We want our own 20 mL glass scintillation vial with a screw cap. Radiochemistry labs get through them by the tray: fill, cap, shake, count, bin. Plan on 20 million a year, and aim for 10 cents each, capped, at our gate. It takes 20 mL of sample and cocktail, all of it in the full-width part of the body. Light has to get out of the side evenly all round, and the vial itself should add next to nothing to the count. Labs need to write the sample number on it without blocking that light.

It has to run in existing counters, so the nominal 28 x 61 mm size: body 27 to 28 mm across, 60 to 61 mm tall capped. Neck and cap must swap with other 22-400 ware: neck crests 21.49 to 21.89 mm, roots 19.35 to 19.76, single right-hand start at 3.175 mm pitch, thread starting 0.56 to 1.32 below the rim, rim to shoulder 9.04 to 9.80. Dispenser nozzles are up to 12 mm thick. Keep it under 20 g empty and capped, because we pay the freight, and it shouldn't topple on a 10 degree slope.

Toluene cocktails must stay in, from a -20 °C freezer to a 60 °C store. Cappers tighten to about 1 N·m and a strong hand reaches 1.6; it should open below 1 N·m and be off within two turns. We have the usual lab-ware set-up: thermoplastic and thermoset moulding, die cutting, printing, automatic assembly, blown and tube glass with annealing, and merchants for resins, rubbers, foils, laminates, glass and board.

The designer's answer:

**What the counter, the solvent and the hand ask for**

The counter fixes the outside, the 22-400 finish fixes the neck, and 20 mL must fit in what is left. The hard load is the cap. Rim force is torque divided by the sum of the lead per radian and friction times its two arms: pitch/2π = 0.5 mm, thread arm 12 mm (10.4 mm radius, flank taken at 30°), rim arm 9 mm.

- At 1.0 N·m, friction 0.25: 1,000 / (0.5 + 0.25 × 21) = about 170 N.
- At 1.6 N·m, friction 0.2: 1,600 / (0.5 + 0.2 × 21) = about 340 N.

**Getting 20 mL inside 28 x 61**

1. *Formed from tube, not blown in a mould.* A blown bottle has a wall of about 2 mm. Even at the full 28 mm body, under the same shoulder, that leaves a 24 mm bore: 452 mm² × 39.9 mm = 18.0 mL. Its side wall, base and cap also pass 20 g before the neck is counted. Drawn tube gives a thin, even wall with no seam, which is what the light needs.

2. *27.5 mm body, 1.0 mm wall, 56.5 mm tall.* The bore is 25.5 mm, so 511 mm² × 41.1 mm = 21.0 mL up to where the shoulder's curve starts, less about 0.15 mL for the raised floor and rounded heel: 20.8 mL. A 1.5 mm wall would leave 19.0 mL. At 57 mm tall the capped vial would stand 61.0 mm, with nothing spare for tolerances. At 56.5 mm tall a 27 mm body would leave about 20.1 mL, and a floor 0.3 mm too thick would use up the surplus; its tube would also have to be ordered with plus tolerance only.

3. *Borosilicate glass 3.3*, ordered with a limit on potassium, whose natural activity would show in the count.

4. *A base that stands on a ring.* The centre is hollow by 0.5 mm, so the vial cannot rock on a bulge. The ring reaches 10.75 mm from the axis. Empty and capped, the centre of mass is (12.5 g × 28 mm + 3.7 g × 56.5 mm) / 16.2 g = 34.5 mm up, so it tips at about 17°. The heel radius is 3 mm outside and 2 mm inside, which keeps the wall even and avoids a sharp inside corner.

5. *Neck to 22-400.* Crests are 21.7 mm, roots 19.5, rim to shoulder 9.4, and the thread starts 1.1 mm below the rim. It is drawn as a band at crest diameter with the thread called out on it. The 16.5 mm mouth passes a 12 mm nozzle and leaves a 1.5 mm neck wall, thicker than the body, from glass gathered while necking. A 40° cone joins neck and body.

**Holding toluene behind a rim that is never perfect**

6. *A squeezed liner, not a plug in the mouth.* The 22-400 finish does not fix the bore, so a plug that seals our vial could miss on another maker's. Every 22-400 neck has a rim.

7. *Cork faced with 0.025 mm soft aluminium foil, 2 mm in all.* The foil is the barrier and the cork is the spring that presses it into small flaws in the glass. Polyethylene foam lets toluene through. PTFE-faced silicone would seal, but costs more for a vial that is used once, and the 10 cent aim decides against it.

8. *The liner is the stop, not the skirt.* Rim-to-shoulder height may vary by 0.76 mm between necks. The liner is squeezed by only 0.7 mm (35%), so a skirt that landed on the shoulder could take away all the seal. Ours ends 3.4 mm above the shoulder cone. At 170 N the rim's 85 mm² ring presses at 2 MPa; that this gives 0.7 mm is an estimate to be tested.

9. *Friction holds the setting.* The lead angle is atan(3.175 / (π × 20.8)) = 2.8°, against a friction angle of 11° at 0.2.

**A stiff cap that can leave its mould**

10. *White melamine, compression moulded.* Polypropylene would creep under a standing 170 N at 60 °C and let the seal relax. A white top takes the sample number, so the side stays clear. Melamine is brittle, which shapes the next two choices.

11. *Thick where the seal load bends it.* The skirt is about 1.3 mm under the grip flutes at the thread, 2.5 mm round the liner, and the roof is 2.7 mm. At 340 N the skirt's 97 mm² section carries 3.5 MPa in tension. Bending raises the peak to an estimated 19 MPa, against 35 to 50 MPa strength; to be tested. A rounded groove at the edge of the ceiling replaces a sharp corner and keeps its radius off the liner.

12. *The core unscrews.* The liner seat is 19.7 mm, narrower than the thread's 19.9 mm crests, so the core's tip comes out. Something must hold the cap while the core turns: 100 flutes, 0.15 mm deep. Shrinkage is about 0.7% × 12.6 mm = 0.09 mm, so they still grip the cavity. They also serve the fingers.

13. *Thread play.* Roots are 22.1 mm and crests 19.9 mm, 0.4 mm over our neck. The largest permitted neck (21.89 and 19.76) still enters. The mouth opens to 22.7 mm to centre the cap.

**Making 20 million**

- Vial: tube necked, threaded and bottomed on a rotary machine, then annealed. It asks for a round shape at the tube's own diameter and wall.
- Cap: weighed charge, pressed, core unscrewed, flash tumbled off. It asks for 0.7° outside draft, and for flutes that run along the pull and end 0.5 mm above the open edge, just clear of the parting.
- Liner: foil and cork cut in one stroke. At 30 a minute, two presses need about 5,560 hours each.
- Bought in: glass tube, moulding resin, laminated strip, glue.

**Closing it up**

1. Lay the cap open side up and put a spot of glue on the ceiling.
2. Push the liner into its seat, cork first. Check that foil shows.
3. Stand the annealed, inspected vial upright.
4. Screw the lined cap on to 1.0 N·m with a torque-limited chuck.
5. Reject crooked caps and pack.

**Check against the brief**

- 20 mL in the full-width body: met at nominal size, 20.8 mL. The level of 20 mL stands 1.7 mm below the start of the shoulder's curve. A 27.0 mm tube on a vial 0.5 mm short would hold about 19.9 mL and miss, so closer limits on tube, floor and height must be set before release.
- Body 27 to 28 mm: met at 27.5, which leaves the tube 0.5 mm each way.
- Capped height 60 to 61 mm: met at 60.5 when closed to 1.0 N·m, with 0.5 mm each way for tolerances and for error in the estimated squeeze; their sum is still to be worked out. A looser cap stands higher, up to 61.2 at first contact, which misses by 0.2 mm. If the buyer needs loose caps to fit too, the vial or cap must be shorter; that answer is not in yet.
- 22-400 neck: met on all sizes given. Sealing on other makers' necks: to be tested; the widest rim is 0.03 mm a side wider than the liner.
- 12 mm nozzle: met, 16.5 mm mouth.
- Under 20 g: met, 16 g.
- 10° slope: met, about 17° empty.
- Off within two turns: met, 5.0 / 3.175 = 1.6 turns, or about 1.7 after closing at 1.6 N·m.
- Opening below 1 N·m: about 0.6 expected after capping at 1.0 N·m, once the cork has relaxed, and in proportion about 0.96 after 1.6. Opened at once, the rim forces above give about 0.8 and 1.3, so a vial closed at 1.6 and reopened straight away misses; the other cases are to be tested. Before the cap is released, the buyer must say whether that one case may exceed 1 N·m.
- Solvent loss from -20 to 60 °C, and background count: to be tested.
- 1.6 N·m: to be tested. By the estimate above, the cap can crack from about 3 N·m (35 / 19 × 1.6).
- Writing clear of the light path: met, on the cap's top.
- Even light through the side: to be tested; the wall is drawn at 1.0 mm all round.
- 20 million a year: two presses cover the liners if each runs about 15 hours a day all year (5,560 / 365); vial and cap output is to be tested, and the number of machines and cavities worked out from it.
- 10 cents: not costed; materials, forming and assembly must be priced before an order is placed. Tube forming, a one-piece cork liner and three pieces in all serve it.

Open limits: strong acids and alkalis attack the foil, and the lined cap cannot be autoclaved. Ask the buyer whether samples or cocktails contain either; if so, the liner needs another facing.

design.py (build123d, millimetres) builds the pieces and their assembly, and ends with product, the parts list, where each made piece names the folder of its shop programs. Its other words: bodies: what moves as one, the first standing still; joins: how the copies of a body hold; joints: a tree, each at 0 in the pose drawn; holds_by: the pair that keeps a setting, or hand, or load; stops: copies that meet at the end of a range; order: each copy with the way it comes from, and how far; show: about six seconds of the product at work; comes_out: pulls right out; yearly: how many are made in a year; spec: the ratings, loads, sizes and flows of such a product.

FILE: design.py
"""Glass scintillation vial, 20 mL, with a screw cap lined with cork and foil."""
from math import radians, tan

from build123d import *


# Neck finish GPI 22-400: one start, right hand, 8 to the inch
THREAD_D = 21.7
ROOT_D = 19.5
PLAY = 0.4  # a 22-400 cap is so much wider than its neck, at crests and roots
PITCH = 3.175
FINISH_H = 9.4  # rim to shoulder
LIP_H = 1.1  # rim to the start of the thread
THREAD_H = 6.5
FLANK_H = 0.6
FLANK_R = 0.4

# Vial, for counter cassettes that take the nominal 28 x 61 size
BODY_D = 27.5
WALL = 1.0
HEIGHT = 56.5
BORE_D = 16.5
RIM_R = 0.5
NECK_R = 1.5
SHOULDER_ANGLE = 40
SHOULDER_R = 3.5
HEEL_R = 3
PUNT_D = 19  # the base is hollow, so that it stands on a ring
PUNT_H = 0.5
PUNT_R = 15

# Liner: one disc of foil-faced cork, glued to the ceiling; the cork is the spring and the foil the barrier
LINER_D = 19.7  # it passes the crests of the cap's thread untouched and covers the rim
LINER_T = 2  # free thickness, with the foil
FOIL_T = 0.025  # soft-annealed aluminium, toward the sample
SQUEEZE = 0.7  # how far the rim sinks in at the closing torque, under about 170 N

# Cap, for a 22-400 neck
CAP_D = 25.2  # over the ribs
CAP_H = 11.3
CAP_DRAFT = 0.7
TOP_R = 1
EDGE_R = 0.3
FLUTES = 100
FLUTE_R = 0.4
FLUTE_DEPTH = 0.15  # more than the resin shrinks, so the cavity holds the cap while the core unscrews
FLUTE_Z = 0.5  # the flutes end just above the parting line, clear of the turning core
ROOF_T = 2.7
SEAT_H = 0.9  # the seat centres the liner; it is narrower than the thread's crests, so the core's tip screws out
RELIEF_W = 0.6  # a groove round the ceiling keeps the corner's radius off the liner
RELIEF_H = 0.3
RELIEF_R = 0.25
RUN_OUT_H = 1  # the thread blends into the thick wall of the seat, where the seal load bends the skirt
RUN_OUT_R = 1
MOUTH_D = 22.7
LEAD_IN_H = 1.2  # unthreaded, it centres the cap on the neck

NECK_Z = HEIGHT - FINISH_H
THREAD_TOP = HEIGHT - LIP_H
THREAD_FOOT = THREAD_TOP - THREAD_H
SLOPE = tan(radians(SHOULDER_ANGLE))
SHOULDER_Z = NECK_Z - (BODY_D - ROOT_D) / 2 * SLOPE
INNER_SHOULDER_Z = SHOULDER_Z - WALL * tan(radians(45 - SHOULDER_ANGLE / 2))
INNER_NECK_Z = INNER_SHOULDER_Z + ((BODY_D - BORE_D) / 2 - WALL) * SLOPE
CAP_DEPTH = CAP_H - ROOF_T
CAP_TAPER = CAP_H * tan(radians(CAP_DRAFT))
CAP_THREAD_D = THREAD_D + PLAY
CAP_CREST_D = ROOT_D + PLAY
CAP_THREAD_TOP = CAP_DEPTH - SEAT_H - RUN_OUT_H
LINER_Z = HEIGHT - SQUEEZE
CAP_Z = LINER_Z + LINER_T - CAP_DEPTH

# Half sections, from the axis outward: (r, z) or (r, z, corner radius)
VIAL_OUTSIDE = [
    (0, PUNT_H), (PUNT_D / 4, PUNT_H, PUNT_R), (PUNT_D / 2, 0, PUNT_R), (BODY_D / 2, 0, HEEL_R),
    (BODY_D / 2, SHOULDER_Z, SHOULDER_R), (ROOT_D / 2, NECK_Z, NECK_R),
    (ROOT_D / 2, THREAD_FOOT, FLANK_R), (THREAD_D / 2, THREAD_FOOT + FLANK_H, FLANK_R),
    (THREAD_D / 2, THREAD_TOP - FLANK_H, FLANK_R), (ROOT_D / 2, THREAD_TOP, FLANK_R),
    (ROOT_D / 2, HEIGHT, RIM_R)]
VIAL_INSIDE = [
    (0, PUNT_H + WALL), (PUNT_D / 4, PUNT_H + WALL, PUNT_R), (PUNT_D / 2, WALL, PUNT_R),
    (BODY_D / 2 - WALL, WALL, HEEL_R - WALL), (BODY_D / 2 - WALL, INNER_SHOULDER_Z, SHOULDER_R - WALL),
    (BORE_D / 2, INNER_NECK_Z, NECK_R + WALL), (BORE_D / 2, HEIGHT, RIM_R)]
CAP_OUTSIDE = [(0, CAP_H), (CAP_D / 2 - CAP_TAPER, CAP_H, TOP_R), (CAP_D / 2, 0, EDGE_R)]
CAP_INSIDE = [
    (0, CAP_DEPTH), (LINER_D / 2 - RELIEF_W, CAP_DEPTH), (LINER_D / 2 - RELIEF_W, CAP_DEPTH + RELIEF_H, RELIEF_R),
    (LINER_D / 2, CAP_DEPTH + RELIEF_H, RELIEF_R), (LINER_D / 2, CAP_DEPTH - SEAT_H),
    (CAP_THREAD_D / 2, CAP_THREAD_TOP, RUN_OUT_R), (CAP_THREAD_D / 2, LEAD_IN_H), (MOUTH_D / 2, 0)]


def half_section(outside, inside):
    """The wall between two lines of corners, with its radii."""
    corners = outside + inside[::-1]
    with BuildSketch() as section:
        Polygon(*[corner[:2] for corner in corners], align=None)
        for r, z, radius in (corner for corner in corners if len(corner) == 3):
            fillet(section.vertices().sort_by_distance((r, z))[0], radius)
    return section.sketch


def make_vial():
    with BuildPart() as vial:
        with BuildSketch(Plane.XZ):
            add(half_section(VIAL_OUTSIDE, VIAL_INSIDE))
        revolve(axis=Axis.Z)
    return vial.part


def make_cap():
    with BuildPart() as cap:
        with BuildSketch(Plane.XZ):
            add(half_section(CAP_OUTSIDE, CAP_INSIDE))
        revolve(axis=Axis.Z)
        # Fine grip ribs: the lands between flutes that widen with the draft
        with Locations((0, 0, FLUTE_Z)), PolarLocations(CAP_D / 2 + FLUTE_R - FLUTE_DEPTH, FLUTES):
            Cone(FLUTE_R, FLUTE_R + CAP_TAPER, CAP_H, align=(Align.CENTER, Align.CENTER, Align.MIN), mode=Mode.SUBTRACT)
    return cap.part


def make_liner():
    with BuildPart() as liner:
        with BuildSketch():
            Circle(LINER_D / 2)
        extrude(amount=LINER_T)
    return liner.part


if __name__ == "__main__":
    assembly = Compound(children=[
        Location((0, 0, 0)) * make_vial(),  # Vial-1
        Location((0, 0, CAP_Z)) * make_cap(),  # Cap-1
        Location((0, 0, LINER_Z)) * make_liner(),  # Liner-1
    ])

# Neck and cap each have their own true diameter; the pair goes by the one size between them
LISTED_D = THREAD_D + PLAY / 2
NECK_THREAD = {"male": True, "d": LISTED_D, "pitch": PITCH, "from": [0, 0, THREAD_TOP], "to": [0, 0, THREAD_FOOT]}
CAP_THREAD = {"male": False, "d": LISTED_D, "pitch": PITCH, "from": [0, 0, LEAD_IN_H], "to": [0, 0, CAP_THREAD_TOP]}

# Degrees from tight at which the cork goes slack, and at which the cap leaves the thread
SLACK = round(360 * SQUEEZE / PITCH)
OFF = round(360 * (THREAD_TOP - CAP_Z - LEAD_IN_H) / PITCH)
CLOSING, OPENING, RUNNING = 1000, 600, 15  # N mm
GRIP = [CAP_D / 2, 0, CAP_Z + CAP_H / 2]
TWIST = {"joint": "cap", "grip": "Cap-1", "at": GRIP, "hold": "Vial-1", "by": [["Liner-1", "Vial-1"], ["Cap-1", "Vial-1"]],
         "source": "usual torques of a 22 mm cap; turns and squeeze worked"}

product = {
    "name": "Glass scintillation vial, 20 mL, with lined screw cap",
    "yearly": 20000000,
    "pieces": {
        "Vial": {"folder": "vial", "material": "borosilicate glass 3.3", "finish": "clear", "threads": [NECK_THREAD]},
        "Cap": {"folder": "cap", "material": "melamine", "finish": "white plastic", "threads": [CAP_THREAD]},
        "Liner": {"folder": "liner", "material": "cork", "finish": "aluminium"},
    },
    "bodies": {"vial": ["Vial-1"], "cap": ["Cap-1", "Liner-1"]},
    "joins": [["Liner-1", "Cap-1", "glue"]],
    # The squeezed liner is the stop, and friction on the rim and on the thread's flanks holds the cap
    "joints": [{"name": "cap", "type": "screw", "on": "vial", "moves": "cap", "at": [0, 0, HEIGHT], "axis": [0, 0, 1],
                "pitch": PITCH, "range": [0, OFF], "comes_out": True, "holds_by": ["Liner-1", "Vial-1"]}],
    "stops": [{"joint": "cap", "at": 0, "between": ["Liner-1", "Vial-1"]}],
    "order": [
        {"put": ["Vial-1"]},
        {"group": "lined cap", "steps": [{"put": ["Cap-1"]}, {"put": ["Liner-1"], "from": [0, 0, -1], "travel": CAP_H}]},
        {"put": ["@lined cap"], "from": [0, 0, 1], "travel": CAP_H}],
    "show": [{"move": {"cap": SLACK}, "seconds": 0.8}, {"move": {"cap": OFF}, "seconds": 2.2},
             {"move": {"cap": SLACK}, "seconds": 2.2}, {"move": {"cap": 0}, "seconds": 0.8}],
    "spec": {
        "size": [BODY_D, BODY_D, 60.5], "grams": 16,
        "mates": [["Vial-1", "22-400 neck"], ["Cap-1", "22-400 cap"]],
        "wetted": ["Vial-1", "Liner-1"], "meets": ["water", "ethanol", "toluene"], "range_c": [-20, 60],
        "loads": [{"joint": "cap", "newton_metres": 1.6}],
        "acts": [
            {"act": "lift", "mate": "vial tray", "from": 0, "to": 65, "grip": "Cap-1", "at": GRIP, "by": ["weight"],
             "curve": [[0, 0.16], [65, 0.16]], "source": "worked"},
            {"act": "screw cap open", "from": 0, "to": OFF, **TWIST,
             "curve": [[0, 0], [2, OPENING], [SLACK / 4, OPENING / 2], [SLACK / 2, OPENING / 6], [SLACK, RUNNING], [OFF, RUNNING]]},
            {"act": "screw cap close", "from": OFF, "to": 0, **TWIST,
             "curve": [[OFF, RUNNING], [SLACK, RUNNING], [SLACK / 2, 0.55 * CLOSING], [0, CLOSING]]},
        ],
    },
}
